**Background**

An online toy brand wants a mini quadcopter toy drone for beginners to fly in living rooms. It ships by parcel post. Toys that arrive broken, or that die in their first crash, come back and eat the margin. The brand already has the hand transmitter and the USB charging lead.

**Goals**

- Hover, climb, turn and keep itself level under the 2.4 GHz transmitter, up to 10 m away indoors.
- Lift at least 1.5 times its own weight at full throttle.
- Fly for 3.6 minutes (0.06 h) a charge in mixed flying, at 6 W on average from a 3.7 V supply.
- Show the pilot which end is the nose in a dim room.
- Survive falls from 1.5 m onto a hard floor. Propellers must be replaceable at home without tools.

**Constraints**

- With its rotors turning it fits a square of 70 x 70 mm. It is no more than 26 mm high.
- Flying mass is 17 g at most.
- The charging lead ends in a two-pole plug of 1.25 mm pitch and gives up to 4.2 V at 0.2 A. The charge control sits in the lead.
- A child must not be able to take the battery out without a tool.
- It is used in dry rooms at 5 to 35 °C.
- Volume is 200,000 a year.
- The set sells for about $25, so the aircraft, without transmitter and lead, should cost no more than $7 to make.

Processes and suppliers are open.

The designer's answer:

## What 17 g asks of four rotors

At the mass limit each rotor carries 17 / 4 = 4.25 g in hover and must reach 1.5 times that, 6.4 g, at full throttle. A charge must hold 6 W x 0.06 h = 0.36 Wh, or 97 mAh at 3.7 V. The cell's own resistance raises that to 108 mAh by the check below, so I take 115 mAh in a pouch 7 mm thick; at 6 mm it would hold 100. A fall from 1.5 m brings 0.017 x 9.81 x 1.5 = 0.25 J to whatever lands first.

## Layouts weighed

| Question | Taken | Alternative | Why it loses |
|---|---|---|---|
| What joins the motors | The circuit board, as frame | Moulded frame with a small board | One more piece and tool, and long motor leads; the cost aim decides |
| Drive | Brushed coreless motor, direct | Brushless motor | Six transistors a motor instead of one; cost again |
| Disc | 30.6 mm | 34 mm, about the most that 70 mm allows | At 6.4 g of lift it needs 0.33 x 6.4 / 7 x 34 / 30.6 = 0.34 mN m of the motor's 0.35; the smaller disc needs 0.30 |
| Cell | Under the board | On top of it | 7 mm of cell and a 1 mm lid on the board's top at z 13 reach z 21; blades sweep down to about 19.7 over the cell's corners |
| Closing the shells | Snaps at the motors, screws inboard | Screws alone | The nearest screws are 9 to 11 mm from the motors' axes, so a knock could open the rims there |

Gears would give the 34 mm disc torque to spare, but it saves only about 10 % of ideal hover power, and they add four gear pairs.

## Rotors that just miss each other

The shafts stand at x and y ±16 mm. Discs of 30.6 mm leave 1.4 mm between neighbours and span 62.6 mm. Like directions lie on the diagonals, so speeding up one diagonal yaws the craft.

By estimate a rotor lifts 7 g at 35,000 rpm on 0.33 mN m. The motor runs steadily at 0.35 mN m and peaks at 1. Its 48,000 rpm unloaded at 3.7 V means 0.74 mV per rad/s. At 35,000 rpm that takes 2.7 V, and 0.6 A through 1.67 ohm takes the other 1.0 V.

The lift hardly loads the frame. Even if the board took it alone, 0.07 N on a 7 mm lever would give 0.7 MPa at an arm's neck, about 4 mm wide and 1 mm thick. Only crashes matter, and there the shells stiffen the arm.

## Holding a motor without glue

Each 6 x 14 mm can passes through a 6.2 mm ring in the board. Its front face meets a seat in the canopy's collar at z 16.5, and its base stands on three stepped ribs in the lower shell at z 2.5. A crush ridge on each rib, 0.1 mm tight, stops the can from turning. The cups that hold the motors are also the feet. Slots in them, and notches in the collars, let air past the cans; dry rooms make seals needless.

## Loops that must bend

Two loops at each motor snap over canopy tabs with 0.6 mm of catch. A leg is 0.82 mm thick. A groove behind it frees it down to 4.75 mm below the bar, so the strain is 1.5 x 0.82 x 0.6 / 4.75² = 3.3 %. Without the groove only 2.45 mm would bend, at 12 %. Even 3.3 % is much for ABS, so the lower shell is polypropylene, which also takes knocks well. The canopy stays ABS for its stiff seats and gloss.

Four screws from below keep the cell in. They thread into canopy spigots that pass through the board and locate it. The canopy is less than 2 mm high there, too little for a thread without the spigots.

## Cell, current and leads

The pouch lies between flat walls with 0.3 mm of play a side, under a polyester film and a foam pad. Four motors at full throttle draw 4 x 0.6 = 2.4 A; the cell gives 35 x 0.115 = 4 A steadily. With all rotors at rest, a full cell of 0.2 ohm gives 4.2 / (0.2 + 1.67 / 4) = 6.8 A at most, under its 8 A burst rating. Rotors jammed in a crash could keep it there, far over 4 A, so the controller must cut the motors when one sticks; how it senses that has to be worked out.

The slide switch bears 50 mA, so it feeds only the electronics. Motor current goes past it, and resistors hold the motor transistors shut when it is off. Motor leads turn under the can, climb between can and cup, and end on pads under the arm. All leads are soldered, since plugs cost money and mass, and none crosses a moving joint.

## Pieces and how they are made

| Piece | Material | Process | What it asks of the shape |
|---|---|---|---|
| Lower shell | PP, 0.7 mm wall | Injection moulding | Openings run out through the underside or the rim, so no slides |
| Canopy | ABS, 1 mm wall | Injection moulding | Flanks lean 9°; openings face up |
| Frame board | FR4, 1 mm, four layers | Etched, routed, reflowed | Stubs of panel tabs on the rings |
| Propellers, two of each hand | PP | Injection moulding, a tool for each hand | Blade edges end in a 0.3 mm land |
| Insulator | PET film | Die cutting | Flat, round corners |
| Foam pad | Foam, sticky on both faces | Die cutting | The same |

At 20 s a shot, 200,000 shells take 1,100 hours, so one cavity for each shell is enough. Motors, cell, charge socket, switch and screws are bought. Motors come as two part numbers, one for each direction, told apart by lead colours.

## Built upside down

1. Solder socket and switch to the board; stick on pad, film and cell; solder the cell's leads.
2. Lay the canopy in a nest and put the board on its spigots.
3. Drop the motors through the rings onto their seats, solder their leads and lay them in view.
4. Press on the lower shell until the loops snap; drive four screws.
5. Turn it over and press on the propellers.

Propellers are meant to be changed by hand. Changing a motor or the cell takes a screwdriver, care with eight loops, and a soldering iron.

## Check against the brief

| Target | Verdict |
|---|---|
| Control and levelling, 10 m reach | To be tested; inertial sensor and radio go on the board, but its aerial is still to be laid out and matched |
| Lift 1.5 times weight | Missed by estimate once the cell is partly run down; 4 x 7 / 17 = 1.65 at the mass limit with 3.7 V at the motors, but a cell of 0.2 ohm drops 2.4 x 0.2 = 0.5 V. At 16 g a rotor must reach 6 g, which takes 32,400 rpm, so 2.5 V + 0.54 A x (1.67 + 4 x 0.2) ohm = 3.8 V from the cell. At 3.7 V it reaches 5.6 g, and 4 x 5.6 / 16 = 1.4. How to shed 1 g, or what a faster winding does to current and heat, has to be worked out, and the lift then tested |
| 3.6 min at 6 W, 3.7 V | To be tested; 0.2 ohm leaves 3.34 V at 1.8 A, so the flight takes 1.8 x 0.06 = 0.108 Ah. A cell of 0.1 Ah would last 3.3 min; this one lasts 0.115 / 1.8 h = 3.8 min by estimate. That is only 6 % in reserve, so it must be timed at 6 W and 5 °C, where it gives less |
| Nose seen in dim light | To be tested; lamps shine through two eyes in the nose |
| 1.5 m falls | To be tested |
| Propellers without tools | To be tested; pressed onto plain shafts, but the pull-off force is not yet known |
| 70 x 70 mm, 26 mm high | Met; 62.6 x 62.6 and 23.5 mm |
| 17 g | Not shown yet; about 16 g by estimate, with 0.5 g allowed for the board's small parts, solder and leads; motors and cell make 9.6 g of it. The 1 g left is only 6 %, so a full set of parts must be weighed before release |
| Charging lead | Pitch and poles met, with a two-pole 1.25 mm PicoBlade socket behind a tail window; the brand has yet to say whether its plug is of that series, and which pole is plus; to be tested whether the cell bears 0.2 A, a charge rate of 0.2 / 0.115 = 1.7 times |
| Battery needs a tool | Met; four screws |
| 5 to 35 °C, dry | To be tested for motor heat, and for the cell's in its closed shell |
| 200,000 a year | Met for moulding; at 20 s a shot one cavity runs 1,100 hours a year for each shell and 2,200 for each hand of propeller, of 8,760. The hands needed to solder ten leads a craft have to be worked out |
| $7 | Not costed; brushed motors, the board as frame, soldered leads and tools without slides serve it |

Trade-offs I accept:

- Strain at one corner of the loops' grooves is higher than 3.3 %, by estimate 4.5 %.
- The 0.3 mm over each tab must cover both tolerances and the dip of a spread bar.
- Both hands of propeller are black and fit every shaft, so the leaflet must show which goes where.

## A pouch that no pin may reach

A pierced pouch can burn, so the lower shell has no vents in its flanks or tail, and fits closely where socket and switch come through. A charge window 5.6 mm wide with its sill at z 6.8 would leave 0.7 mm beside the socket and 1.8 mm under it; at 4.65 mm and z 8.3 no gap is over 0.3 mm. A notch of 8.6 mm would leave 0.95 mm at both ends of the switch; at 7.1 mm it leaves 0.2 mm, with a slit 0.4 mm high for the solder at the corners. A pin 0.5 mm thick passes none of these, yet a PicoBlade plug goes in and the lever slides. The closed shell also keeps in the cell's heat, 1.8² x 0.2 = 0.65 W by estimate, which must be tested that way.

The model that follows has no cut-out for stuck rotors, and is about 1 g too heavy to lift 1.5 times its weight at 3.7 V. Both hold up its release.

design.py (build123d, millimetres) builds the pieces and their assembly, and ends with product, the parts list, where each made piece names the folder of its shop programs. Its other words: bodies: what moves as one, the first standing still; joins: how the copies of a body hold; joints: a tree, each at 0 in the pose drawn; holds_by: the pair that keeps a setting, or hand, or load; stops: copies that meet at the end of a range; cables: drawn only; order: each copy with the way it comes from, and how far; show: about six seconds of the product at work; yearly: how many are made in a year; spec: the ratings, loads, sizes and flows of such a product; drives: what moves each axis; balances: it walks, flies, swims or balances.

FILE: design.py
"""Nano quadcopter: a circuit board as the frame, between a canopy and a lower shell, with four direct-drive rotors. The nose is +y."""
import functools
import math
from itertools import accumulate

from build123d import *


# Layout. A pod is (x, y, heading of its arm); a rotor is (pod, hand: 1 anticlockwise from above, angle of the blades)
POD = 16
FRONT_ARM, REAR_ARM = 47, -25
PODS = {"front left": (-POD, POD, 180 - FRONT_ARM), "front right": (POD, POD, FRONT_ARM), "rear right": (POD, -POD, REAR_ARM), "rear left": (-POD, -POD, 180 - REAR_ARM)}
ROTORS = [("front left", 1, -42), ("front right", -1, 5), ("rear right", 1, -13), ("rear left", -1, -11)]
SCREWS = [(side * x, y) for x, y in ((9.4, 7.7), (7.4, -13)) for side in (-1, 1)]  # inboard of the arms' necks
DRAFT = 1.5

# Right half of the plan, from past the tail's point to past the nose; it turns inside each pod
PLAN = [(-2, -20.4), (0, -18.6), (2.2, -17.1), (4.2, -16.3), (6.3, -15.8), (8.4, -15.5), (10, -15.7), (11.3, -16.6), (12.5, -18.1), (14.5, -19.5), (17.5, -19.4),
        (19.6, -16.5), (18.4, -13.2), (15.5, -12.2), (13.3, -12.1), (11.3, -11.8), (10.1, -10.6), (9.9, -8.6), (10.2, -6.5), (10.5, -4), (10.3, -1.8), (9.9, 0.3),
        (9.8, 2.2), (10.4, 4.2), (11.7, 7), (13.3, 9.5), (14.8, 10.9), (16.6, 11.9), (18.8, 13.5), (19.6, 16.8), (17.5, 19.4), (14, 19.2), (12.1, 17.3),
        (11, 15.2), (10.3, 13.3), (9.7, 11.9), (9, 11.5), (8.3, 11.9), (7.1, 12.7), (5, 13.3), (2.2, 13.7), (0, 14), (-2, 14.3)]

SHOULDER_ANGLES, RUN_OUT = (6, 24, 43, 62, 80), 0.4  # the shells' round edges, and how far they run out through the top

# Frame board
BOARD_Z, BOARD_T = 12, 1
BOARD_TOP = BOARD_Z + BOARD_T
RING_R, RING_BORE = 4.55, 6.2
NUBS, NUB_R = [(POD, 26, 5.4), (-POD, -26, 5.2), (-POD, -57, 5)], 0.5  # stubs of the panel's tabs on the right rings: (y of the pod, heading, reach)
LAMP_AT = 3.65  # a lamp under the tip of each ring
SPIGOT_HOLE = 2.85
RIM_INSET = 0.15  # the board's edge stands proud of both shells

# Canopy
CANOPY_WALL = 1  # just over the thinnest ABS wall
CANOPY_LEAN, CANOPY_EDGE_R = 9, 1.6
ARM_H, DOME_H, ARM_RISE = 1.6, 4, 0.9
DOME_Y, DOME_HALF_W, DOME_HALF_L = -2.2, 9, 15.5
BROW_DIP, BROW_HALF_W, BROW_FROM, BROW_RUN = 0.3, 2.4, 7, 5  # the hollow between the brows over the eyes
POD_R = 4.4
# A collar's rows: (height over the board, radius, how far it flares into the arm)
COLLAR = [(-0.5, 4.5, 3.3), (0.5, 4.35, 3), (1.4, 4.2, 2.3), (2.1, 4.12, 1.4), (2.7, 4.05, 0.65), (3.3, 3.97, 0.2), (3.9, 3.8, 0), (4.35, 3.45, 0), (4.62, 3, 0), (4.7, 2.5, 0)]
COLLAR_TOP, FLARE_ANGLE = BOARD_TOP + COLLAR[-1][0], 23
COLLAR_OPENING, NOTCH_W, NOTCH_REACH = 3.9, 1.2, 3.1
TAB_W, TAB_REACH = 3.1, 5.8
RAMP_RUN, RAMP_RISE = 0.6, 0.85  # under each tab
TAB_H = 1.15  # thick enough to fill in ABS
EYE_X, EYE_Y, EYE_L, EYE_W = 4.8, 9.5, 1.4, 0.9
DIMPLES = [(side * x, y) for x, y in ((9.8, 8.5), (8.1, -12.9)) for side in (-1, 1)]
DIMPLE_R, DIMPLE_DEPTH, PIP_R, PIP_H = 3, 0.25, 0.5, 0.15
SPIGOT_D, SPIGOT_END, SHOULDER_D = 2.75, 9.4, 4.2  # the slimmest spigot that fills in ABS
PILOT_D, PILOT_TOP, PILOT_LEAD = 0.9, 13.6, 0.25

# Lower shell
SHELL_WALL, BILGE_R = 0.7, 1.8
ARM_DEPTH, BELLY_DEPTH, TAIL_LIFT = 3.8, 9.4, 3
FOOT_R, CUP_DRAFT = 2.2, 0.6
GATE_POD, GATE_WELL_R, GATE_WELL_DEPTH = "front right", 4, 0.12  # a hollow in one sole for the gate's mark
SLOT_W, SLOT_TOP, SLOT_FROM = 1.5, 6.2, 2.7
CATCH = 0.6  # legs thick enough to fill in PP spring back from no more, so the bars stand out to the tabs' noses
LATCH_PLAY = 0.3  # a spread loop's bar dips, and must still pass over its tab
LOOP_IN = TAB_REACH - CATCH
LOOP_OUT, LOOP_W, LOOP_GAP, LOOP_EDGE_R = LOOP_IN + 0.75, 7.1, 4.9, 0.2
RELIEF_DEPTH, ARM_HALF_W = 2.3, 3  # behind the loops' legs and clear of the arm, so that they bend over nearly all their length
LOOP_FOOT, BAR_Z = 8.9, BOARD_TOP + TAB_H + LATCH_PLAY
LOOP_TOP = BAR_Z + 0.85
WINDOW_W, WINDOW_SILL, WINDOW_Y = 4.65, 8.3, -14  # so close round the socket that no pin gets in
FLANK_Y, FLANK_L = -0.8, 8.6  # where the walls round the cell are left out
BOSS_D, HEAD_BORE, SCREW_CLEAR, SCREW_Z, WEB_T = 4.2, 2.6, 1.4, 8.1, 1
TIE_T, TIE_REACH, TIE_ANGLES = 1, 4, (96, 37)  # a web ties each boss, front and rear, across the arm's root
RIB_T, RIB_TOP, STEP_W = 0.7, 5.6, 1.4
RIB_ANGLES = (90, 210, 330)  # the first two fence the leads' way, from the slot to the arm
BAY_PLAY, BAY_TOP, BAY_WALL, BAY_LEAD = 0.3, 8, 0.8, 0.3  # the walls round the cell
RIDGE_R, MOTOR_GRIP = 0.25, 0.2  # crush ridges on the ribs, and how tight they are on the can's diameter
POCKET_W, POCKET_H, POCKET_SKIN = 1.8, 1, 0.25  # the lamps shine through the skin of their pockets

# Motor: coreless 6 x 14
MOTOR_D, MOTOR_L, MOTOR_Z, MOTOR_PLAY = 6, 14, 16.5, 0.2
CAN_T, NOSE_D, NOSE_H, NECK_D, NECK_H = 0.25, 3, 0.8, 2.5, 1.5
SHAFT_D, SHAFT_OUT = 0.8, 5.6
SLEEVE_D, SLEEVE_END, BUSH_D, BUSH_L = 1.9, -10, 1.5, 1.4
MAGNET_D, MAGNET_TOP = 4, -1.5
WINDING_BORE, WINDING_D, WINDING_TOP, WINDING_END = 4.5, 5, -1.2, -11
COMMUTATOR_D, CAP_TOP, CAP_FLOOR, BRUSH_T = 1.3, -11.6, -13.2, 0.2
LEAD_D, LEAD_EXIT, LEAD_SLOT = 0.45, 0.4, 120  # the leads climb behind this slot of the cup

# Propeller; a row is (radius, width seen from above, pitch angle)
PROP_Z, HUB_H, HUB_D, HUB_FOOT_D = 18.5, 5, 3.1, 2.7
PIT_D, PIT_DEPTH, HUB_EDGE_R = 0.64, 0.6, 0.95
PROP_BORE, PROP_GRIP = 0.9, 0.1  # three crush flats in the bore are this tight on the shaft's diameter
BLADE_Z, CAMBER, EDGE_LAND = 2.85, 0.06, 0.3
BLADE_T = 0.68  # thick enough to fill in PP
BLADE = [(0.6, 2.4, 35), (2.2, 3.4, 31), (3.8, 4.3, 27), (5.4, 5.1, 24), (7, 5.7, 21), (8.6, 5.9, 19), (10.2, 5.9, 18), (11.8, 5.5, 17), (13.1, 4.8, 17), (14.2, 3.7, 17),
         (14.9, 2.4, 17), (15.3, 0.8, 17)]

# Cell 701420 with its protection strip, film and pad
CELL_W, CELL_L, CELL_T, CELL_Y = 14, 20, 7, -0.8
CELL_EDGE_R, CELL_END_R = 1.6, 0.7
CELL_Z = BOARD_Z - BELLY_DEPTH + SHELL_WALL
TAPE_W, TAPE_L, TAPE_T, TAPE_Z = 9.2, 2, 3, 0.4
FILM_T, FILM_W, FILM_L, FILM_R = 0.25, CELL_W - 1, CELL_L, 1  # clear of the switch
PAD_W, PAD_L, PAD_T, PAD_R = 6, 8, 1.8, 0.5  # sticky on both faces, and squeezed by a fifth
CELL_LEAD_D, CELL_PAD_X, CELL_PAD_Y, CELL_PAD_HOLE = 1.2, 3.9, -14.1, 1.1
# A motor's two pads, which lie between the lower shell's rims: (along the arm, off it toward the tail, half their pitch, length, width)
FRONT_PADS, REAR_PADS = (-4.9, 0, 0.75, 1.8, 1), (-4.7, 0.15, 0.6, 2.1, 0.8)

# Charge socket: two poles at 1.25 pitch (Molex PicoBlade 53048-0210)
SOCKET_W, SOCKET_L, SOCKET_H, SOCKET_Y, SOCKET_WALL = 4.25, 4, 3.4, -17.6, 0.5
PIN_PITCH, PIN_BACK, PIN_HOLE, PIN_T = 1.25, 4.45, 0.5, 0.32

# Slide switch (MSK-12C02 with the 2.5 mm lever, on the PCM12 land pattern)
SWITCH_L, SWITCH_W, SWITCH_H, SWITCH_X, SWITCH_Y = 6.7, 2.6, 1.4, 8.1, -4
LEVER_W, LEVER_T, LEVER_OUT, SWITCH_TRAVEL = 1.3, 0.8, 2.5, 1.5  # the lever stands 1.4 past the board's edge
PEG_HOLE, PEG_PITCH, SWITCH_NOTCH = 0.9, 3, 7.1
SOLDER_NOTCH, SOLDER_H = 8.6, 0.4  # room for the solder at the switch's corners, too low for a pin

# Thread-forming screw 1.2 x 5
SCREW_D, SCREW_L, HEAD_D, HEAD_H = 1.2, 5, 2.3, 1

UP = (Align.CENTER, Align.CENTER, Align.MIN)
DOWN = (Align.CENTER, Align.CENTER, Align.MAX)
POD_PLACES = [Location((x, y, 0), heading) for x, y, heading in PODS.values()]


def lean(height, angle=DRAFT):
    return height * math.tan(math.radians(angle))


def ease(t):
    t = min(max(t, 0), 1)
    return t ** 3 * (10 - 15 * t + 6 * t * t)


def from_pod(x, y):
    return math.hypot(abs(x) - POD, abs(y) - POD)


def crown(x, y):
    """Height of the canopy over the board: a low dome, hollowed between the brows, on flat arms, which rise again to the collars."""
    out = abs(x / DOME_HALF_W) ** 2.6 + abs((y - DOME_Y) / DOME_HALF_L) ** 2.6
    dome = (DOME_H - ARM_H) * math.exp(-1.3 * out - 1.2 * out ** 3)
    dip = BROW_DIP * math.exp(-(x / BROW_HALF_W) ** 2) * ease((y - BROW_FROM) / BROW_RUN)
    return ARM_H + dome - dip + ARM_RISE * ease((9 - from_pod(x, y)) / 7)


def keel(x, y):
    """Depth of the lower shell under the board: a flat belly that sweeps up along each arm."""
    start, run = (2, 12) if y > 0 else (3.2, 6.5)
    return ARM_DEPTH + (BELLY_DEPTH - ARM_DEPTH) * ease((from_pod(x, y) - start) / run) - TAIL_LIFT * ease((-13.5 - y) / 7) * ease(1.1 - abs(x) / 6)


@functools.cache
def plan():
    """The half plan as a curve, and stations on it: (parameter, point, inward direction)."""
    knots = [0, *accumulate(math.dist(a, b) for a, b in zip(PLAN, PLAN[1:]))]
    curve = Edge.make_spline([Vector(p) for p in PLAN], parameters=knots)
    places = [0, *(t for a, b in zip(knots, knots[1:]) for t in ((a + b) / 2, b))]
    points = [Vector(curve.geom_adaptor().Value(t)) for t in places]
    return curve, [(t, p, Vector(0, 0, 1).cross(curve.tangent_at(p))) for t, p in zip(places, points)]


def sculpted(height, rim, side, angle, edge_r, wall=0):
    """Fuselage and arms, above (side 1) or below the rim: a drafted wall on the plan and a round shoulder are lofted through contours,
    trim a slab whose top is the height's surface, and are mirrored. With wall: the room inside."""
    def level(x, y):
        slope = math.hypot(height(x + 0.5, y) - height(x - 0.5, y), height(x, y + 0.5) - height(x, y - 0.5))
        return height(x, y) - wall * math.hypot(1, slope)

    def contour(inset, drop=None):
        """The plan drawn in by inset and the draft, drop under the top; without drop, the wall's foot."""
        points = []
        for _, p, inward in plan()[1]:
            h = -2 if drop is None else level(*tuple(p + inward * (RIM_INSET + wall))[:2]) - radius
            q = p + inward * (RIM_INSET + wall + lean(h, angle) + inset)
            points.append(Vector(q.X, q.Y, rim + side * (h if drop is None else level(q.X, q.Y) - drop)))
        return Wire([Edge.make_spline(points, parameters=[t for t, _, _ in plan()[1]])])

    radius, run_out_angle = edge_r - wall, 25 if wall else 10
    turns = [math.radians(a * (100 - run_out_angle) / 90) for a in SHOULDER_ANGLES]
    steps = [(radius * (math.cos(turns[0]) - math.cos(t)), radius * (math.sin(turns[-1]) - math.sin(t))) for t in turns]
    contours = [contour(*step) for step in steps] + [contour(steps[-1][0] + RUN_OUT, -lean(RUN_OUT, run_out_angle))]
    flank = Shell([*Shell.make_loft([contour(0), contours[0]], ruled=True).faces(), *Shell.make_loft(contours).faces()])
    across = list(range(-2, 24))
    top = Shell.make_loft([Wire([Edge.make_spline([Vector(x, y, rim + side * level(x, y)) for x in across], parameters=across)]) for y in range(-23, 24)]).face()
    slab = Solid.extrude(top, (0, 0, -side * 14)) & Solid.make_box(22, 44, 11, Plane((0, -22, rim - 0.5 if side > 0 else rim - 10.5)))
    half = min(slab.split(flank, keep=Keep.ALL), key=lambda piece: piece.bounding_box().size.X)
    return half.fuse(half.mirror(Plane.YZ))


def turned(points, corner=None, radius=0):
    """A body of revolution about z from (r, z) points, with one corner rounded."""
    with BuildPart() as body:
        with BuildSketch(Plane.XZ) as profile:
            Polygon(*points, align=None)
            if radius:
                fillet(profile.vertices().sort_by_distance((*points[corner], 0))[0], radius)
        revolve(axis=Axis.Z)
    return body.part


def at_pods(shape):
    return [place * shape for place in POD_PLACES]


def at_screws(shape):
    return [Pos(x, y) * shape for x, y in SCREWS]


def pin(d, start, end):
    """A drafted round of diameter d at its tip (end), growing toward start."""
    return turned([(0, start), (d / 2 + lean(abs(end - start), 0.6), start), (d / 2, end), (0, end)])


# ---------------------------------------------------------------- canopy
def collar_section(height, radius, flare):
    points = [Vector(radius + flare * math.exp(-((angle - 180) / FLARE_ANGLE) ** 2), 0, BOARD_TOP + height).rotate(Axis.Z, angle) for angle in range(0, 360, 10)]
    return Wire([Edge.make_spline(points, periodic=True, parameters=list(range(len(points) + 1)))])


def tabs():
    """The two snap tabs of a collar, with a ramp underneath that spreads the loop."""
    with BuildPart() as pair:
        with BuildSketch(Plane.XZ) as profile:
            with Locations((0, BOARD_TOP)):
                Polygon((POD_R - 0.6, 0), (TAB_REACH - RAMP_RUN, 0), (TAB_REACH, RAMP_RISE), (TAB_REACH, TAB_H), (POD_R - 0.6, TAB_H), align=None)
            fillet(profile.vertices().group_by(Axis.X)[-1].sort_by(Axis.Y)[-1], 0.15)
        revolve(axis=Axis.Z)
        with Locations((0, 0, BOARD_TOP)):
            Box(TAB_W, 4 * POD_R, 4 * TAB_H, mode=Mode.INTERSECT)
    return pair.part


@functools.cache
def canopy_skin():
    """The canopy's outside as one solid."""
    collar = Solid.make_loft([collar_section(*row) for row in COLLAR])
    with BuildPart() as skin:
        add(sculpted(crown, BOARD_TOP, 1, CANOPY_LEAN, CANOPY_EDGE_R))
        add(at_pods(collar))
        split(bisect_by=Plane.XY.offset(BOARD_TOP))
        add(at_pods(tabs()))
        with Locations(*[(x, y, BOARD_TOP + crown(x, y) - DIMPLE_DEPTH) for x, y in DIMPLES]):
            with Locations((0, 0, DIMPLE_R)):
                Sphere(DIMPLE_R, mode=Mode.SUBTRACT)
            with Locations((0, 0, PIP_H - PIP_R)):
                Sphere(PIP_R)
    return skin.part


@functools.cache
def canopy_room():
    """The hollow under the canopy, with the seats that the motors' heads bear on, and less the shoulders of the screw bosses."""
    r, top = (MOTOR_D + MOTOR_PLAY) / 2, MOTOR_Z
    seat = turned([(0, BOARD_TOP - 1), (POD_R - CANOPY_WALL - 0.1, BOARD_TOP - 1), (r + 0.02, top - 1), (r, top), (0, top)], 3, 0.45)
    with BuildPart() as room:
        add(sculpted(crown, BOARD_TOP, 1, CANOPY_LEAN, CANOPY_EDGE_R, CANOPY_WALL))
        add(at_pods(seat))
        add(at_screws(pin(SHOULDER_D, COLLAR_TOP, BOARD_TOP)), mode=Mode.SUBTRACT)
    return room.part


def canopy_spigots():
    return at_screws(turned([(0, BOARD_TOP), (SPIGOT_D / 2, BOARD_TOP), (SPIGOT_D / 2 - 0.03, SPIGOT_END + 0.2), (SPIGOT_D / 2 - 0.2, SPIGOT_END), (0, SPIGOT_END)]))


def canopy_pilots():
    r = PILOT_D / 2
    return at_screws(turned([(0, SPIGOT_END - 0.1), (SCREW_D / 2, SPIGOT_END - 0.1), (r + 0.01, SPIGOT_END + PILOT_LEAD), (r - 0.02, PILOT_TOP), (0, PILOT_TOP)]))


def canopy_openings():
    """The notched openings of the collars and the two eyes."""
    with BuildPart() as star:
        with BuildSketch(Plane.XY.offset(MOTOR_Z - 0.6)) as shape:
            Circle(COLLAR_OPENING / 2)
            for angle in (45, 135):
                SlotOverall(2 * NOTCH_REACH - 0.4, NOTCH_W - 0.2, rotation=angle)
            fillet([v for v in shape.vertices() if abs(math.hypot(v.X, v.Y) - COLLAR_OPENING / 2) < 0.01 and abs(v.Y) > 0.1], 0.4)
        extrude(amount=2, taper=-8)
    with BuildPart() as eyes:
        with BuildSketch(Plane.XY.offset(BOARD_TOP + 0.6)):
            with Locations((-EYE_X, EYE_Y), (EYE_X, EYE_Y)):
                SlotOverall(EYE_L - 0.1, EYE_W - 0.1)
        extrude(amount=DOME_H, taper=-DRAFT)
    return [*(Pos(x, y) * star.part for x, y, _ in PODS.values()), *eyes.solids()]


def make_canopy():
    with BuildPart() as canopy:
        add(canopy_skin())
        add(canopy_room(), mode=Mode.SUBTRACT)
        add(canopy_spigots())
        add(canopy_pilots() + canopy_openings(), mode=Mode.SUBTRACT)
    return canopy.part


# ---------------------------------------------------------------- lower shell
def cup(wall=0):
    top = BOARD_Z + 1
    return turned([(0, wall), (POD_R - wall - lean(BOARD_Z - wall, CUP_DRAFT), wall), (POD_R - wall + lean(1, CUP_DRAFT), top), (0, top)], 1, FOOT_R - wall)


@functools.cache
def loops():
    """The two snap loops of a pod: a band round the cup with a lead-in for the tabs, cut to an arch and rounded outside."""
    low, high = LOOP_FOOT - 1, LOOP_TOP + 0.4
    with BuildPart() as pair:
        with BuildSketch(Plane.XZ):
            with BuildLine():
                outside = ThreePointArc((LOOP_OUT - 0.1, low), (LOOP_OUT + 0.03, BOARD_Z), (LOOP_OUT - 0.1, high))
                Polyline(outside @ 1, (LOOP_IN + 0.35, high), (LOOP_IN, LOOP_TOP - 0.5), (LOOP_IN - 0.04, BOARD_Z), (POD_R - 0.3, BOARD_Z), (POD_R - 0.3, low), outside @ 0)
            make_face()
        revolve(axis=Axis.Z)
        with BuildSketch(Plane.XZ) as arch:
            half = [(LOOP_GAP / 2, BAR_Z), (LOOP_GAP / 2 + lean(BAR_Z - LOOP_FOOT), LOOP_FOOT), (LOOP_W / 2 - 0.05, LOOP_FOOT), (LOOP_W / 2, BOARD_Z), (LOOP_W / 2 - 0.2, LOOP_TOP)]
            Polygon(*half, *[(-x, z) for x, z in half[::-1]], align=None)
            fillet(arch.vertices().filter_by_position(Axis.Y, LOOP_FOOT, BOARD_Z - 1), 0.4)
            fillet(arch.vertices().filter_by_position(Axis.Y, BAR_Z - 0.1, BAR_Z + 0.1), 0.3)
            fillet(arch.vertices().group_by(Axis.Y)[-1], 0.9)
        extrude(amount=LOOP_OUT + 1, both=True, mode=Mode.INTERSECT)
        fillet(pair.faces().filter_by(lambda face: all(math.hypot(v.X, v.Y) > LOOP_OUT - 0.15 for v in face.vertices())).edges(), LOOP_EDGE_R)
    return pair.part


@functools.cache
def shell_skin():
    """The lower shell's outside as one solid."""
    with BuildPart() as skin:
        add(sculpted(keel, BOARD_Z, -1, DRAFT, BILGE_R))
        add(at_pods(cup()))
        split(bisect_by=Plane.XY.offset(BOARD_Z), keep=Keep.BOTTOM)
        add(at_pods(loops()))
        with Locations((*PODS[GATE_POD][:2], GATE_WELL_DEPTH - GATE_WELL_R)):
            Sphere(GATE_WELL_R, mode=Mode.SUBTRACT)
    return skin.part


def motor_ribs():
    """Three stepped ribs in a cup: the motor stands on the steps, and a ridge on each rib grips it against turning."""
    foot, r = MOTOR_Z - MOTOR_L, (MOTOR_D + MOTOR_PLAY) / 2
    ridge = turned([(0, foot), (RIDGE_R + 0.01, foot), (RIDGE_R, RIB_TOP - 1), (0.05, RIB_TOP - 0.4), (0, RIB_TOP - 0.4)])
    with BuildPart() as rib:
        with BuildSketch(Plane.XZ):
            Polygon((r - STEP_W - 0.1, 0), (POD_R, 0), (POD_R, RIB_TOP + 0.5), (r + 0.4, RIB_TOP), (r + 0.02, RIB_TOP - 0.6), (r, foot), (r - STEP_W, foot), align=None)
        extrude(amount=RIB_T, both=True)
        with BuildSketch(Plane.YZ):
            Trapezoid(RIB_T + 2 * lean(RIB_TOP, 1), RIB_TOP + 1, 89, align=(Align.CENTER, Align.MIN))
        extrude(amount=2 * POD_R, mode=Mode.INTERSECT)
        with Locations(((MOTOR_D - MOTOR_GRIP) / 2 + RIDGE_R, 0)):
            add(ridge)
    return [Rot(0, 0, angle) * rib.part for angle in RIB_ANGLES]


def cell_bay():
    """Flat walls round the pouch, with a lead-in, and ribs behind them. They are open at the flanks and at the protection strip, which nothing touches."""
    width, length, low = CELL_W + 2 * BAY_PLAY, CELL_L + 2 * BAY_PLAY, CELL_Z - 0.5
    gap = FLANK_L + 0.8
    with BuildPart() as bay:
        with BuildSketch(Plane((0, CELL_Y, low))):
            RectangleRounded(width + 2 * BAY_WALL, length + 2 * BAY_WALL, BAY_WALL)
            with Locations((0, -gap / 2)):
                Rectangle(width + 7, BAY_WALL, align=(Align.CENTER, Align.MAX))
            with Locations((0, length / 2)):
                with GridLocations(CELL_W / 3, 0, 2, 1):
                    Rectangle(BAY_WALL, 4.5, align=(Align.CENTER, Align.MIN))
            RectangleRounded(width, length, BAY_PLAY, mode=Mode.SUBTRACT)
            with Locations((0, FLANK_Y - CELL_Y)):
                Rectangle(2 * width, gap, mode=Mode.SUBTRACT)
            with Locations((0, -length / 2)):
                Rectangle(TAPE_W + 2 * BAY_PLAY, 2 * TAPE_L, mode=Mode.SUBTRACT)
        extrude(amount=BAY_TOP - low, taper=0.6)
        with BuildSketch(Plane((0, CELL_Y, BAY_TOP - 2 * BAY_LEAD))):
            RectangleRounded(width, length, BAY_PLAY)
        extrude(amount=3 * BAY_LEAD, taper=-30, mode=Mode.SUBTRACT)
    return list(bay.solids())


def screw_bosses():
    """The four bosses, each with its web to the far wall of the arm, and flattened where the cell passes."""
    with BuildPart() as boss:
        with BuildSketch(Plane.YZ):
            Trapezoid(TIE_T + 2 * lean(BOARD_Z, 0.6), BOARD_Z, 89.4, align=(Align.CENTER, Align.MIN))
        extrude(amount=TIE_REACH)
        add(pin(BOSS_D, 0, BOARD_Z))
    with BuildPart() as bosses:
        with Locations(*[Location((x, y, 0), 90 + math.copysign(1, x) * (TIE_ANGLES[y < 0] - 90)) for x, y in SCREWS]):
            add(boss.part)
        with BuildSketch(Plane((0, CELL_Y, 0))):
            RectangleRounded(CELL_W + 2 * BAY_PLAY, CELL_L + 2 * BAY_PLAY, CELL_END_R + BAY_PLAY)
        extrude(amount=BOARD_Z + 1, taper=-0.6, mode=Mode.SUBTRACT)
    return list(bosses.solids())


@functools.cache
def shell_room():
    """The hollow of the lower shell, less its bosses and ribs, with the sockets for the canopy's spigots."""
    with BuildPart() as room:
        add(sculpted(keel, BOARD_Z, -1, DRAFT, BILGE_R, SHELL_WALL))
        add(at_pods(cup(SHELL_WALL)))
        add(screw_bosses() + cell_bay() + [r for rib in motor_ribs() for r in at_pods(rib)], mode=Mode.SUBTRACT)
        add(at_screws(pin(SPIGOT_HOLE, BOARD_Z + 0.5, SCREW_Z + WEB_T)))
    return room.part


def leg_reliefs():
    """Round-bottomed grooves between a cup and the legs of its loops."""
    inner, outer, low = POD_R + 0.02, LOOP_IN - 0.04, BOARD_Z - RELIEF_DEPTH
    with BuildPart() as grooves:
        with BuildSketch(Plane.XZ) as groove:
            Polygon((inner, BOARD_Z), (inner + 0.03, low), (outer - 0.03, low), (outer, BOARD_Z), align=None)
            fillet(groove.vertices().group_by(Axis.Y)[0], 0.32)
        revolve(axis=Axis.Z)
        with Locations((0, 0, BOARD_Z)):
            Box(LOOP_W + 0.1, 4 * POD_R, 4 * RELIEF_DEPTH, mode=Mode.INTERSECT)
            Box(LOOP_W, 2 * ARM_HALF_W, 4 * RELIEF_DEPTH, align=(Align.MAX, Align.CENTER, Align.CENTER), mode=Mode.SUBTRACT)
    return grooves.part


def rim_notches():
    """Notches that are open to the rim: the charge window, the switch's notch, the legs' reliefs and a pocket for the lamp at each tip."""
    with BuildPart() as pocket:
        add(pin(2 * (POD_R - POCKET_SKIN), BOARD_Z + 0.5, BOARD_Z - POCKET_H))
        with Locations((POD_R, 0, BOARD_Z)):
            Box(2.6, POCKET_W, 4 * POCKET_H, mode=Mode.INTERSECT)
    with BuildPart() as notches:
        with BuildSketch(Plane.XZ.offset(-WINDOW_Y)) as window:
            with Locations((0, WINDOW_SILL)):
                Trapezoid(WINDOW_W + 0.2, BOARD_Z + 0.5 - WINDOW_SILL, 90 - DRAFT, rotation=180, align=(Align.CENTER, Align.MAX))
            fillet(window.vertices().group_by(Axis.Y)[0], 0.3)
        extrude(amount=6)
        with Locations((SWITCH_X, SWITCH_Y, BOARD_Z - SWITCH_H - 0.2)):
            Box(SWITCH_W + 1, SWITCH_NOTCH, SWITCH_H + 0.7, align=(Align.MIN, Align.CENTER, Align.MIN))
        with Locations((SWITCH_X, SWITCH_Y, BOARD_Z - SOLDER_H)):
            Box(SWITCH_W + 1, SOLDER_NOTCH, SOLDER_H + 0.5, align=(Align.MIN, Align.CENTER, Align.MIN))
        add(at_pods(pocket.part) + at_pods(leg_reliefs()))
    return list(notches.solids())


def arch(start, width, top, radius, length):
    """An opening that is formed from below, from x = start outward: drafted all round, with a rounded head."""
    with BuildPart() as opening:
        with BuildSketch(Plane.YZ.offset(start - 1)) as shape:
            with Locations((0, -1)):
                Trapezoid(width + 2 * lean(top), top + 1, 90 - DRAFT, align=(Align.CENTER, Align.MIN))
            fillet(shape.vertices().group_by(Axis.Y)[-1], radius)
        extrude(amount=length + 1)
        split(bisect_by=Plane((start, 0, 0), z_dir=(1, 0, -lean(1, 3))))
    return opening.part


def shell_openings():
    """Slots in the feet and the screws' counterbores."""
    slot = arch(SLOT_FROM, SLOT_W - 0.1, SLOT_TOP, 0.55, 2.6)

    bore = turned([(0, 0), (HEAD_BORE / 2 + lean(SCREW_Z, 1), 0), (HEAD_BORE / 2, SCREW_Z), (SCREW_CLEAR / 2 + 0.02, SCREW_Z), (SCREW_CLEAR / 2, SPIGOT_END + 0.3), (0, SPIGOT_END + 0.3)])
    return [*(s for angle in (0, 120, 240) for s in at_pods(Rot(0, 0, angle) * slot)), *at_screws(bore)]


def make_lower_shell():
    with BuildPart() as shell:
        add(shell_skin())
        add(shell_room(), mode=Mode.SUBTRACT)
        add(rim_notches() + shell_openings(), mode=Mode.SUBTRACT)
    return shell.part


# ---------------------------------------------------------------- board
def nub(reach):
    with BuildSketch() as stub:
        Polygon((reach - 1.6, -1.5), (reach + 0.3, 0), (reach - 1.6, 1.5), align=None)
        fillet(stub.vertices().sort_by(Axis.X)[-1], NUB_R)
    return stub.sketch


def board_outline():
    with BuildSketch() as outline:
        add(Face(Wire([plan()[0], Edge.make_line(PLAN[-1], PLAN[0])])))
        with Locations((POD, POD), (POD, -POD)):
            Circle(RING_R)
        add([Location((POD, y), heading) * nub(reach) for y, heading, reach in NUBS])
        split(bisect_by=Plane.YZ)
        mirror(about=Plane.YZ)
        with Locations(*POD_PLACES):
            Circle(RING_BORE / 2, mode=Mode.SUBTRACT)
    return outline.sketch


def make_frame_board():
    with BuildPart() as board:
        extrude(board_outline(), amount=BOARD_T, dir=(0, 0, 1))
        with Locations(*[(x, y, BOARD_T) for x, y in SCREWS]):
            Hole(SPIGOT_HOLE / 2)
        with Locations(*[(side * PIN_PITCH / 2, SOCKET_Y + PIN_BACK, BOARD_T) for side in (-1, 1)]):
            Hole(PIN_HOLE / 2)
        with Locations(*[(side * CELL_PAD_X, CELL_PAD_Y, BOARD_T) for side in (-1, 1)]):
            Hole(CELL_PAD_HOLE / 2)
        with Locations(*[(SWITCH_X, SWITCH_Y + side * PEG_PITCH / 2, BOARD_T) for side in (-1, 1)]):
            Hole(PEG_HOLE / 2)
    return board.part


# ---------------------------------------------------------------- propellers
def blade_mean(y, pitch):
    """Height of the blade's cambered middle surface."""
    return BLADE_Z + lean(y, pitch) - CAMBER * y * y


def blade_section(r, width, pitch):
    """A cambered plate with rounded edges that end in a land."""
    spots = (-1, -0.94, -0.78, -0.45, 0, 0.45, 0.78, 0.94, 1)
    upper, lower = [], []
    for u in spots:
        y = u * width / 2
        full = BLADE_T * math.hypot(1, lean(1, pitch) - 2 * CAMBER * y)
        half = (EDGE_LAND + (full - EDGE_LAND) * (1 - u ** 12) ** 0.6) / 2
        upper.append(Vector(r, y, blade_mean(y, pitch) + half))
        lower.append(Vector(r, y, blade_mean(y, pitch) - half))
    steps = list(range(len(spots)))
    return Wire([Edge.make_spline(upper, parameters=steps), Edge.make_line(upper[-1], lower[-1]), Edge.make_spline(lower, parameters=steps), Edge.make_line(lower[0], upper[0])])


def propeller_bore():
    """A blind bore with a lead-in and three crush flats; the shaft stops on its end."""
    seat, r, flat = MOTOR_Z + SHAFT_OUT - PROP_Z, PROP_BORE / 2, (SHAFT_D - PROP_GRIP) / 2
    with BuildPart() as bore:
        with BuildSketch():
            Circle(r)
            RegularPolygon(flat, 3, major_radius=False, mode=Mode.INTERSECT)
        extrude(amount=seat)
        Cone(r + 0.2, flat - 0.02, 0.45, align=UP)
    return bore.part


def propeller_pit():
    return pin(PIT_D, HUB_H + 0.1, HUB_H - PIT_DEPTH)


def propeller(hand):
    blade = Solid.make_loft([blade_section(*row) for row in BLADE])
    with BuildPart() as prop:
        add(turned([(0, 0), (HUB_FOOT_D / 2, 0), (HUB_D / 2, BLADE_Z - 1.1), (HUB_D / 2, HUB_H), (0, HUB_H)], 3, HUB_EDGE_R))
        with PolarLocations(0, 2):
            add(blade)
        add([propeller_bore(), propeller_pit()], mode=Mode.SUBTRACT)
        if hand < 0:
            mirror(about=Plane.XZ, mode=Mode.REPLACE)
    return prop.part


def make_propeller_ccw():
    return propeller(1)


def make_propeller_cw():
    return propeller(-1)


# ---------------------------------------------------------------- motor (origin: the can's front face)
def make_motor_can():
    """Drawn steel can with its stepped nose and the sleeve that carries magnet and bushes."""
    r = MOTOR_D / 2
    return turned([(r, -MOTOR_L), (r, 0), (NOSE_D / 2, 0), (NOSE_D / 2, NOSE_H - 0.15), (NOSE_D / 2 - 0.15, NOSE_H), (NECK_D / 2, NOSE_H), (NECK_D / 2, NECK_H - 0.15),
                   (NECK_D / 2 - 0.15, NECK_H), (BUSH_D / 2, NECK_H), (BUSH_D / 2, SLEEVE_END), (SLEEVE_D / 2, SLEEVE_END), (SLEEVE_D / 2, -CAN_T),
                   (r - CAN_T - 0.15, -CAN_T), (r - CAN_T, -CAN_T - 0.15), (r - CAN_T, -MOTOR_L)], 1, 0.4)


def tube(outside, bore, start, end):
    return turned([(bore / 2, start), (outside / 2, start), (outside / 2, end), (bore / 2, end)])


def make_motor_magnet():
    return tube(MAGNET_D, SLEEVE_D, SLEEVE_END, MAGNET_TOP)


def make_motor_bush():
    return tube(BUSH_D, SHAFT_D + 0.04, 0, BUSH_L)


def make_motor_cap():
    """Rear cap with the thrust seat and two brushes."""
    with BuildPart() as cap:
        with Locations((0, 0, -MOTOR_L)):
            Cylinder(MOTOR_D / 2 - CAN_T, MOTOR_L + CAP_TOP, align=UP)
        with Locations((0, 0, CAP_FLOOR)):
            Cylinder(WINDING_BORE / 2, CAP_TOP - CAP_FLOOR, align=UP, mode=Mode.SUBTRACT)
        with Locations((0, 0, (CAP_TOP + CAP_FLOOR) / 2)):
            with PolarLocations(COMMUTATOR_D / 2 + 0.02 + BRUSH_T / 2, 2):
                Box(BRUSH_T, WINDING_BORE / 2 + 0.1, 0.6, align=(Align.CENTER, Align.MIN, Align.CENTER))
    return cap.part


def make_motor_shaft():
    """Shaft with the commutator."""
    r, end = SHAFT_D / 2, CAP_FLOOR + 0.03
    return turned([(0, end), (r, end), (r, end + 0.3), (COMMUTATOR_D / 2, end + 0.3), (COMMUTATOR_D / 2, WINDING_END), (r, WINDING_END), (r, SHAFT_OUT - 0.1), (r - 0.1, SHAFT_OUT), (0, SHAFT_OUT)])


def make_motor_winding():
    """Self-supporting copper cup."""
    return turned([(SHAFT_D / 2, WINDING_END), (WINDING_D / 2, WINDING_END), (WINDING_D / 2, WINDING_TOP), (WINDING_BORE / 2, WINDING_TOP),
                   (WINDING_BORE / 2, WINDING_END + 0.6), (SHAFT_D / 2, WINDING_END + 0.6)], 1, 0.3)


# ---------------------------------------------------------------- cell, socket, switch, screw
def make_cell():
    with BuildPart() as cell:
        Box(CELL_W, CELL_L, CELL_T, align=UP)
        fillet(cell.edges().filter_by(Axis.Y), CELL_EDGE_R)
        fillet(cell.faces().filter_by(Axis.Y).edges(), CELL_END_R)
    return cell.part


def make_cell_tape():
    """The cell's tabs and protection strip, under amber tape."""
    with BuildPart() as tape:
        with Locations((0, -(CELL_L + TAPE_L) / 2, TAPE_Z)):
            Box(TAPE_W, TAPE_L, TAPE_T, align=UP)
        fillet(tape.faces().sort_by(Axis.Y)[0].edges(), 0.5)
    return tape.part


def make_insulator():
    with BuildPart() as film:
        with BuildSketch():
            RectangleRounded(FILM_W, FILM_L, FILM_R)
        extrude(amount=FILM_T)
    return film.part


def make_foam_pad():
    with BuildPart() as pad:
        with BuildSketch():
            RectangleRounded(PAD_W, PAD_L, PAD_R)
        extrude(amount=PAD_T)
    return pad.part


def make_charge_socket():
    """Origin: the middle of the mouth's edge on the board; the mouth faces -y."""
    with BuildPart() as socket:
        Box(SOCKET_W, SOCKET_L, SOCKET_H, align=(Align.CENTER, Align.MIN, Align.MAX))
        with Locations((0, 0, -SOCKET_WALL)):
            Box(SOCKET_W - 2 * SOCKET_WALL, SOCKET_L - 1, SOCKET_H - 2 * SOCKET_WALL, align=(Align.CENTER, Align.MIN, Align.MAX), mode=Mode.SUBTRACT)
        Box(PIN_PITCH + 0.8, 1.2, SOCKET_WALL, align=(Align.CENTER, Align.MIN, Align.MAX), mode=Mode.SUBTRACT)  # keyway
        with GridLocations(PIN_PITCH, 0, 2, 1):
            with Locations((0, 1, -SOCKET_H / 2)):
                Box(PIN_T, PIN_BACK - 1, PIN_T, align=(Align.CENTER, Align.MIN, Align.CENTER))
            with Locations((0, PIN_BACK, -SOCKET_H / 2 - PIN_T / 2)):
                Box(PIN_T, PIN_T, SOCKET_H / 2 + BOARD_T + 0.5, align=UP)
    return socket.part


def make_switch_body():
    """Origin: the middle of the face on the board; the lever points to +x."""
    with BuildPart() as body:
        Box(SWITCH_W, SWITCH_L, SWITCH_H, align=DOWN)
        with GridLocations(0, PEG_PITCH, 1, 2):
            Cylinder(PEG_HOLE / 2 - 0.05, 0.5, align=UP)
        with Locations((0, 0, -SWITCH_H / 2)):
            Box(SWITCH_W - 0.8, 2 * LEVER_W + SWITCH_TRAVEL, LEVER_T + 0.06, mode=Mode.SUBTRACT)
            Box(SWITCH_W, LEVER_W + SWITCH_TRAVEL + 0.1, LEVER_T + 0.06, align=(Align.MIN, Align.CENTER, Align.CENTER), mode=Mode.SUBTRACT)
    return body.part


def make_switch_lever():
    with BuildPart() as lever:
        Box(SWITCH_W - 0.86, 2 * LEVER_W, LEVER_T)
        Box(SWITCH_W / 2 + LEVER_OUT, LEVER_W, LEVER_T, align=(Align.MIN, Align.CENTER, Align.CENTER))
        chamfer(lever.edges().filter_by(Axis.Z).group_by(Axis.X)[-1], 0.2)
    return lever.part


def make_screw():
    with BuildPart() as screw:
        add(turned([(0, -SCREW_L), (0.1, -SCREW_L), (SCREW_D / 2, 1 - SCREW_L), (SCREW_D / 2, 0), (HEAD_D / 2, 0), (HEAD_D / 2, HEAD_H), (0, HEAD_H)], 5, 0.45))
        with Locations((0, 0, HEAD_H)):
            for angle in (0, 90):
                Box(SCREW_D, 0.3, 0.6, rotation=(0, 0, angle), align=DOWN, mode=Mode.SUBTRACT)
    return screw.part


# ---------------------------------------------------------------- leads
def lead(d, finish, points):
    """A lead through points, square to what it ends on."""
    points = [Vector(p) for p in points]
    steps = [(b - a).normalized() for a, b in zip(points, points[1:])]
    square = lambda v: Vector(*(round(c) if abs(c) == max(map(abs, v)) else 0 for c in v))
    ways = [square(steps[0]), *((a + b).normalized() for a, b in zip(steps, steps[1:])), square(steps[-1])]
    return {"d": d, "finish": finish, "through": [["frame", [round(c, 2) for c in p], [round(c, 2) for c in w]] for p, w in zip(points, ways)]}


def motor_pads(x, y):
    """The pads of the pod at x, y, in its frame: along the arm, across it, half their pitch, length and width."""
    along, aft, *sizes = FRONT_PADS if y > 0 else REAR_PADS
    return along, -math.copysign(aft, x), *sizes


def motor_lead(place, side, finish):
    """From the rear cap round the foot, up behind a slot, round the can and into the arm, to its pad."""
    foot, r = MOTOR_Z - MOTOR_L, MOTOR_D / 2 + 0.28
    polar = lambda radius, angle, z, across=0: Vector(radius, across, z).rotate(Axis.Z, angle)
    bend = (r - LEAD_EXIT) / 2
    turn = [polar(LEAD_EXIT + bend * (1 - math.cos(t)), LEAD_SLOT, foot - bend * math.sin(t), side * LEAD_D / 2) for t in (k * math.pi / 4 for k in range(5))]
    climb = [(r, LEAD_SLOT + 4, 4.8), (r + 0.03, 135, 7), (r + 0.07, 157, 8.8), (4.1, 178, 10.1)] if side > 0 else [(r, LEAD_SLOT - 4, 5.6), (r + 0.03, 126, 7.8), (r + 0.07, 150, 9.6), (4, 168, 10.7)]
    pad_along, pad_across, pad_side, *_ = motor_pads(place.position.X, place.position.Y)
    points = [*turn, *(polar(*p) for p in climb), Vector(pad_along, pad_across - side * pad_side, BOARD_Z)]
    return lead(LEAD_D, finish, [(place * Pos(p)).position for p in points])


def cell_lead(side, finish):
    """From the top of the protection strip in an S up to its hole in the board."""
    y, z = CELL_Y - (CELL_L + TAPE_L) / 2, CELL_Z + TAPE_Z + TAPE_T
    back, rise = y - CELL_PAD_Y, BOARD_Z - z
    r, sweep = (back ** 2 + rise ** 2) / (4 * back), 2 * math.atan2(back, rise)
    arc = [(r - r * math.cos(sweep * k / 3), r * math.sin(sweep * k / 3)) for k in range(4)]
    return lead(CELL_LEAD_D, finish, [(side * CELL_PAD_X, y - u, z + v) for u, v in arc + [(back - u, rise - v) for u, v in arc[-2::-1]]])

if __name__ == "__main__":
    props = {1: make_propeller_ccw(), -1: make_propeller_cw()}
    can, magnet, bush, cap, shaft, winding, screw = make_motor_can(), make_motor_magnet(), make_motor_bush(), make_motor_cap(), make_motor_shaft(), make_motor_winding(), make_screw()
    motors = {way: [place * Pos(0, 0, MOTOR_Z) for place, (_, hand, _) in zip(POD_PLACES, ROTORS) if hand == way] for way in (1, -1)}
    assembly = Compound(children=[
        Location() * make_lower_shell(),  # Lower shell-1
        Location((0, 0, BOARD_Z)) * make_frame_board(),  # Frame board-1
        Location() * make_canopy(),  # Canopy-1
        *[Location((*PODS[pod][:2], PROP_Z), angle) * props[hand] for pod, hand, angle in ROTORS if hand > 0],  # Propeller CCW
        *[Location((*PODS[pod][:2], PROP_Z), angle) * props[hand] for pod, hand, angle in ROTORS if hand < 0],  # Propeller CW
        *[place * can for place in motors[1]],  # Motor can CCW
        *[place * magnet for place in motors[1]],  # Motor magnet CCW
        *[place * Pos(0, 0, z) * bush for z in (NECK_H - BUSH_L, SLEEVE_END) for place in motors[1]],  # Motor bush CCW
        *[place * cap for place in motors[1]],  # Motor cap CCW
        *[place * shaft for place in motors[1]],  # Motor shaft CCW
        *[place * winding for place in motors[1]],  # Motor winding CCW
        *[place * can for place in motors[-1]],  # Motor can CW
        *[place * magnet for place in motors[-1]],  # Motor magnet CW
        *[place * Pos(0, 0, z) * bush for z in (NECK_H - BUSH_L, SLEEVE_END) for place in motors[-1]],  # Motor bush CW
        *[place * cap for place in motors[-1]],  # Motor cap CW
        *[place * shaft for place in motors[-1]],  # Motor shaft CW
        *[place * winding for place in motors[-1]],  # Motor winding CW
        Location((0, CELL_Y, CELL_Z)) * make_cell(),  # Cell-1
        Location((0, CELL_Y, CELL_Z)) * make_cell_tape(),  # Cell tape-1
        Location((0, CELL_Y, CELL_Z + CELL_T)) * make_insulator(),  # Insulator-1
        Location((0, CELL_Y, BOARD_Z - PAD_T)) * make_foam_pad(),  # Foam pad-1
        Location((0, SOCKET_Y, BOARD_Z)) * make_charge_socket(),  # Charge socket-1
        Location((SWITCH_X, SWITCH_Y, BOARD_Z)) * make_switch_body(),  # Switch body-1
        Location((SWITCH_X, SWITCH_Y - SWITCH_TRAVEL / 2, BOARD_Z - SWITCH_H / 2)) * make_switch_lever(),  # Switch lever-1
        *[Location((x, y, SCREW_Z), (180, 0, 0)) * screw for x, y in SCREWS],  # Screw
    ])

# The motors are two part numbers, each ordered by its direction as seen from the shaft's end; the first colour is the plus lead, which goes to VBAT.
HANDS = {1: "CCW", -1: "CW"}
LEAD_COLOURS = {1: ("red", "blue"), -1: ("white", "black")}
MOTORS = {hand: f"coreless motor 6 x 14 {HANDS[hand]}, shaft 0.8, 3.7 V, 0.6 A, 1.67 ohm, 48000 rpm unloaded, {way} seen from the shaft's end with the {plus} lead on plus and the {minus} on minus"
          for hand, way in ((1, "anticlockwise"), (-1, "clockwise")) for plus, minus in [LEAD_COLOURS[hand]]}
MOTOR_PARTS = {
    "can": {"material": "steel, nickel plated", "finish": "nickel", "grams": 0.68},
    "magnet": {"material": "neodymium magnet", "finish": "steel", "grams": 0.6},
    "bush": {"material": "sintered bronze", "finish": "bronze", "grams": 0.01},
    "cap": {"material": "PA6", "finish": "white plastic", "grams": 0.04},
    "shaft": {"material": "stainless steel", "finish": "steel", "grams": 0.08},
    "winding": {"material": "copper", "finish": "copper", "grams": 0.18},
}
CELL = "lithium polymer pouch cell 701420, 3.7 V, 115 mAh, 35 C steady, 70 C burst, 7 x 14 x 22 with protection board, 10 A trip"
SWITCH = "slide switch SPDT MSK-12C02, 2.5 mm lever, 1.5 mm travel, 12 V 50 mA"
NUMBERED = list(enumerate(ROTORS, 1))
SUFFIX = {n: f"{HANDS[hand]}-{(n + 1) // 2}" for n, (_, hand, _) in NUMBERED}
PROPELLERS = {n: f"Propeller {SUFFIX[n]}" for n in SUFFIX}
MOTOR_COPIES = {n: [*(f"Motor {part} {SUFFIX[n]}" for part in MOTOR_PARTS), f"Motor bush {HANDS[hand]}-{(n + 1) // 2 + 2}"] for n, (_, hand, _) in NUMBERED}

product = {
    "name": "Nano quadcopter",
    "yearly": 200000,
    "pieces": {
        "Lower shell": {"folder": "lower_shell", "material": "PP", "finish": "#ececf0 plastic"},
        "Frame board": {"folder": "frame_board", "material": "FR4", "finish": "#9a958a plastic"},
        "Canopy": {"folder": "canopy", "material": "ABS", "finish": "#3fb0d2 plastic"},
        "Propeller CCW": {"folder": "propeller_ccw", "material": "PP", "finish": "#151515 plastic"},
        "Propeller CW": {"folder": "propeller_cw", "material": "PP", "finish": "#151515 plastic"},
        "Insulator": {"folder": "insulator", "material": "PET", "finish": "clear"},
        "Foam pad": {"folder": "foam_pad", "material": "foam", "finish": "black foam"},
        **{f"Motor {part} {HANDS[hand]}": {"bought": MOTORS[hand], **entry} for hand in HANDS for part, entry in MOTOR_PARTS.items()},
        "Cell": {"bought": CELL, "material": "foil pouch, lithium polymer", "finish": "silver foil", "grams": 3.0},
        "Cell tape": {"bought": CELL, "material": "circuit board under polyimide tape", "finish": "#d9a21b plastic", "grams": 0.15},
        "Charge socket": {"bought": "socket PicoBlade 53048-0210, 2 poles, 1.25 pitch, 1 A", "material": "PA6", "finish": "#e6dcc3 plastic", "grams": 0.06},
        "Switch body": {"bought": SWITCH, "material": "steel and nylon", "finish": "steel", "grams": 0.06},
        "Switch lever": {"bought": SWITCH, "material": "PA6", "finish": "black plastic", "grams": 0.01},
        "Screw": {"bought": "TAPPING 1.2x5"},
    },
    "bodies": {"frame": ["Lower shell-1"], **{f"{pod} rotor": [f"Motor shaft {SUFFIX[n]}", f"Motor winding {SUFFIX[n]}", PROPELLERS[n]] for n, (pod, _, _) in NUMBERED}, "lever": ["Switch lever-1"]},
    "joins": [
        ["Canopy-1", "Lower shell-1", "snap"],
        ["Charge socket-1", "Frame board-1", "solder"], ["Switch body-1", "Frame board-1", "solder"],
        ["Foam pad-1", "Frame board-1", "glue"], ["Foam pad-1", "Insulator-1", "glue"], ["Insulator-1", "Cell-1", "glue"],  # pad and film are self-adhesive
        # The hubs grip on three flats and the cups on three ridges, not all round; the collars guide the cans' heads
        *([PROPELLERS[n], f"Motor shaft {SUFFIX[n]}", "press"] for n, _ in NUMBERED),
        *([f"Motor can {SUFFIX[n]}", "Lower shell-1", "press"] for n, _ in NUMBERED),
    ],
    "joints": [
        *({"name": pod, "type": "hinge", "on": "frame", "moves": f"{pod} rotor", "at": [*PODS[pod][:2], MOTOR_Z], "axis": [0, 0, hand]} for pod, hand, _ in ROTORS),
        {"name": "power", "type": "slide", "on": "frame", "moves": "lever", "at": [SWITCH_X, SWITCH_Y, BOARD_Z - SWITCH_H / 2], "axis": [0, 1, 0], "range": [0, SWITCH_TRAVEL],
         "holds_by": ["Switch lever-1", "Switch body-1"]},
    ],
    "stops": [{"joint": "power", "at": at, "between": ["Switch lever-1", "Switch body-1"]} for at in (0, SWITCH_TRAVEL)],
    # By estimate a rotor hovers at 26500 rpm on 0.19 mN m, and lifts 7 g at full throttle, 35000 rpm and 0.33 mN m.
    "drives": [{"joint": pod, "by": [f"Motor can {SUFFIX[n]}", f"Motor shaft {SUFFIX[n]}"], "rated": 0.00035, "peak": 0.001, "speed": 48000 * 6, "brake": False} for n, (pod, _, _) in NUMBERED],
    "balances": True,  # it flies
    # Rails. VBAT: the cell, 3.7 V, by two 26 AWG leads to J2: 2.5 A at full throttle (the cell bears 4), 5.4 A at the four drives' peak torque, and 6.8 A with all four
    #     rotors at rest on a full cell of 0.2 ohm (it bears 8). Planes, tracks and MOSFETs bear the 8.9 A of the bare windings.
    #     The charge socket J1 lies on it (4.2 V, 0.2 A; the charge controller sits in the USB lead's plug).
    #   VSW: VBAT through the slide switch SW1, 30 mA; no motor current passes it.
    #   +3V0: regulator U4 from VSW, for controller U1, gyro and accelerometer U2 and radio U3.
    # Motors 1 to 4: 0.6 A each at full throttle, 1.36 A at peak torque; two leads soldered to pads M1 to M4, between VBAT and the MOSFETs Q1 to Q4, which U1 pulses; D1 to D4 are their flywheel diodes.
    # The cell's own protection board cuts off on a short (10 A, more than the motors can draw), overcharge or deep discharge.
    # Lamps: eight LEDs on the board, from VBAT through Q5. There is no brake, encoder or stop button: with SW1 off, resistors hold every gate low.
    "cables": [
        *(motor_lead(place, side, f"{colour} pvc") for place, (_, hand, _) in zip(POD_PLACES, ROTORS) for side, colour in zip((1, -1), LEAD_COLOURS[hand])),
        cell_lead(1, "red silicone"), cell_lead(-1, "black silicone"),
    ],
    # It is built upside down, with the canopy in a nest. The board goes onto the spigots with the cell stuck and soldered to it. Each motor drops through its ring
    # onto the seat in its collar, and its leads are soldered and laid in view. Then the lower shell is pressed over all, and its ribs meet motors that can't give way.
    "order": [
        {"put": ["Canopy-1"]},
        {"group": "board", "steps": [
            {"put": ["Frame board-1"]},
            {"put": ["Charge socket-1"], "from": [0, 0, -1], "travel": 8},
            {"put": ["Switch body-1", "Switch lever-1"], "from": [0, 0, -1], "travel": 6},
            {"put": ["Foam pad-1"], "from": [0, 0, -1], "travel": 12},
            {"group": "battery", "steps": [{"put": ["Cell-1", "Cell tape-1"]}, {"put": ["Insulator-1"], "from": [0, 0, 1], "travel": 5}]},
            {"put": ["@battery"], "from": [0, 0, -1], "travel": 12},
        ]},
        {"put": ["@board"], "from": [0, 0, -1], "travel": 8},
        *({"put": copies, "from": [0, 0, -1], "travel": 15} for copies in MOTOR_COPIES.values()),
        {"put": ["Lower shell-1"], "from": [0, 0, -1], "travel": 16},
        {"put": [f"Screw-{n}" for n in range(1, len(SCREWS) + 1)], "from": [0, 0, -1], "travel": 16},
        {"put": list(PROPELLERS.values()), "from": [0, 0, 1], "travel": 8},
    ],
    "show": [
        {"move": {"power": SWITCH_TRAVEL}, "seconds": 0.6},
        {"light": True, "seconds": 0.6},
        {"move": {pod: 720 for pod in PODS}, "seconds": 1.6},
        {"move": {pod: 3600 for pod in PODS}, "seconds": 3.2, "steady": True},
    ],
    "spec": {"grams": 16, "size": [None, None, PROP_Z + HUB_H], "volts": 3.7, "watts": 6, "run_hours": 0.06},
}
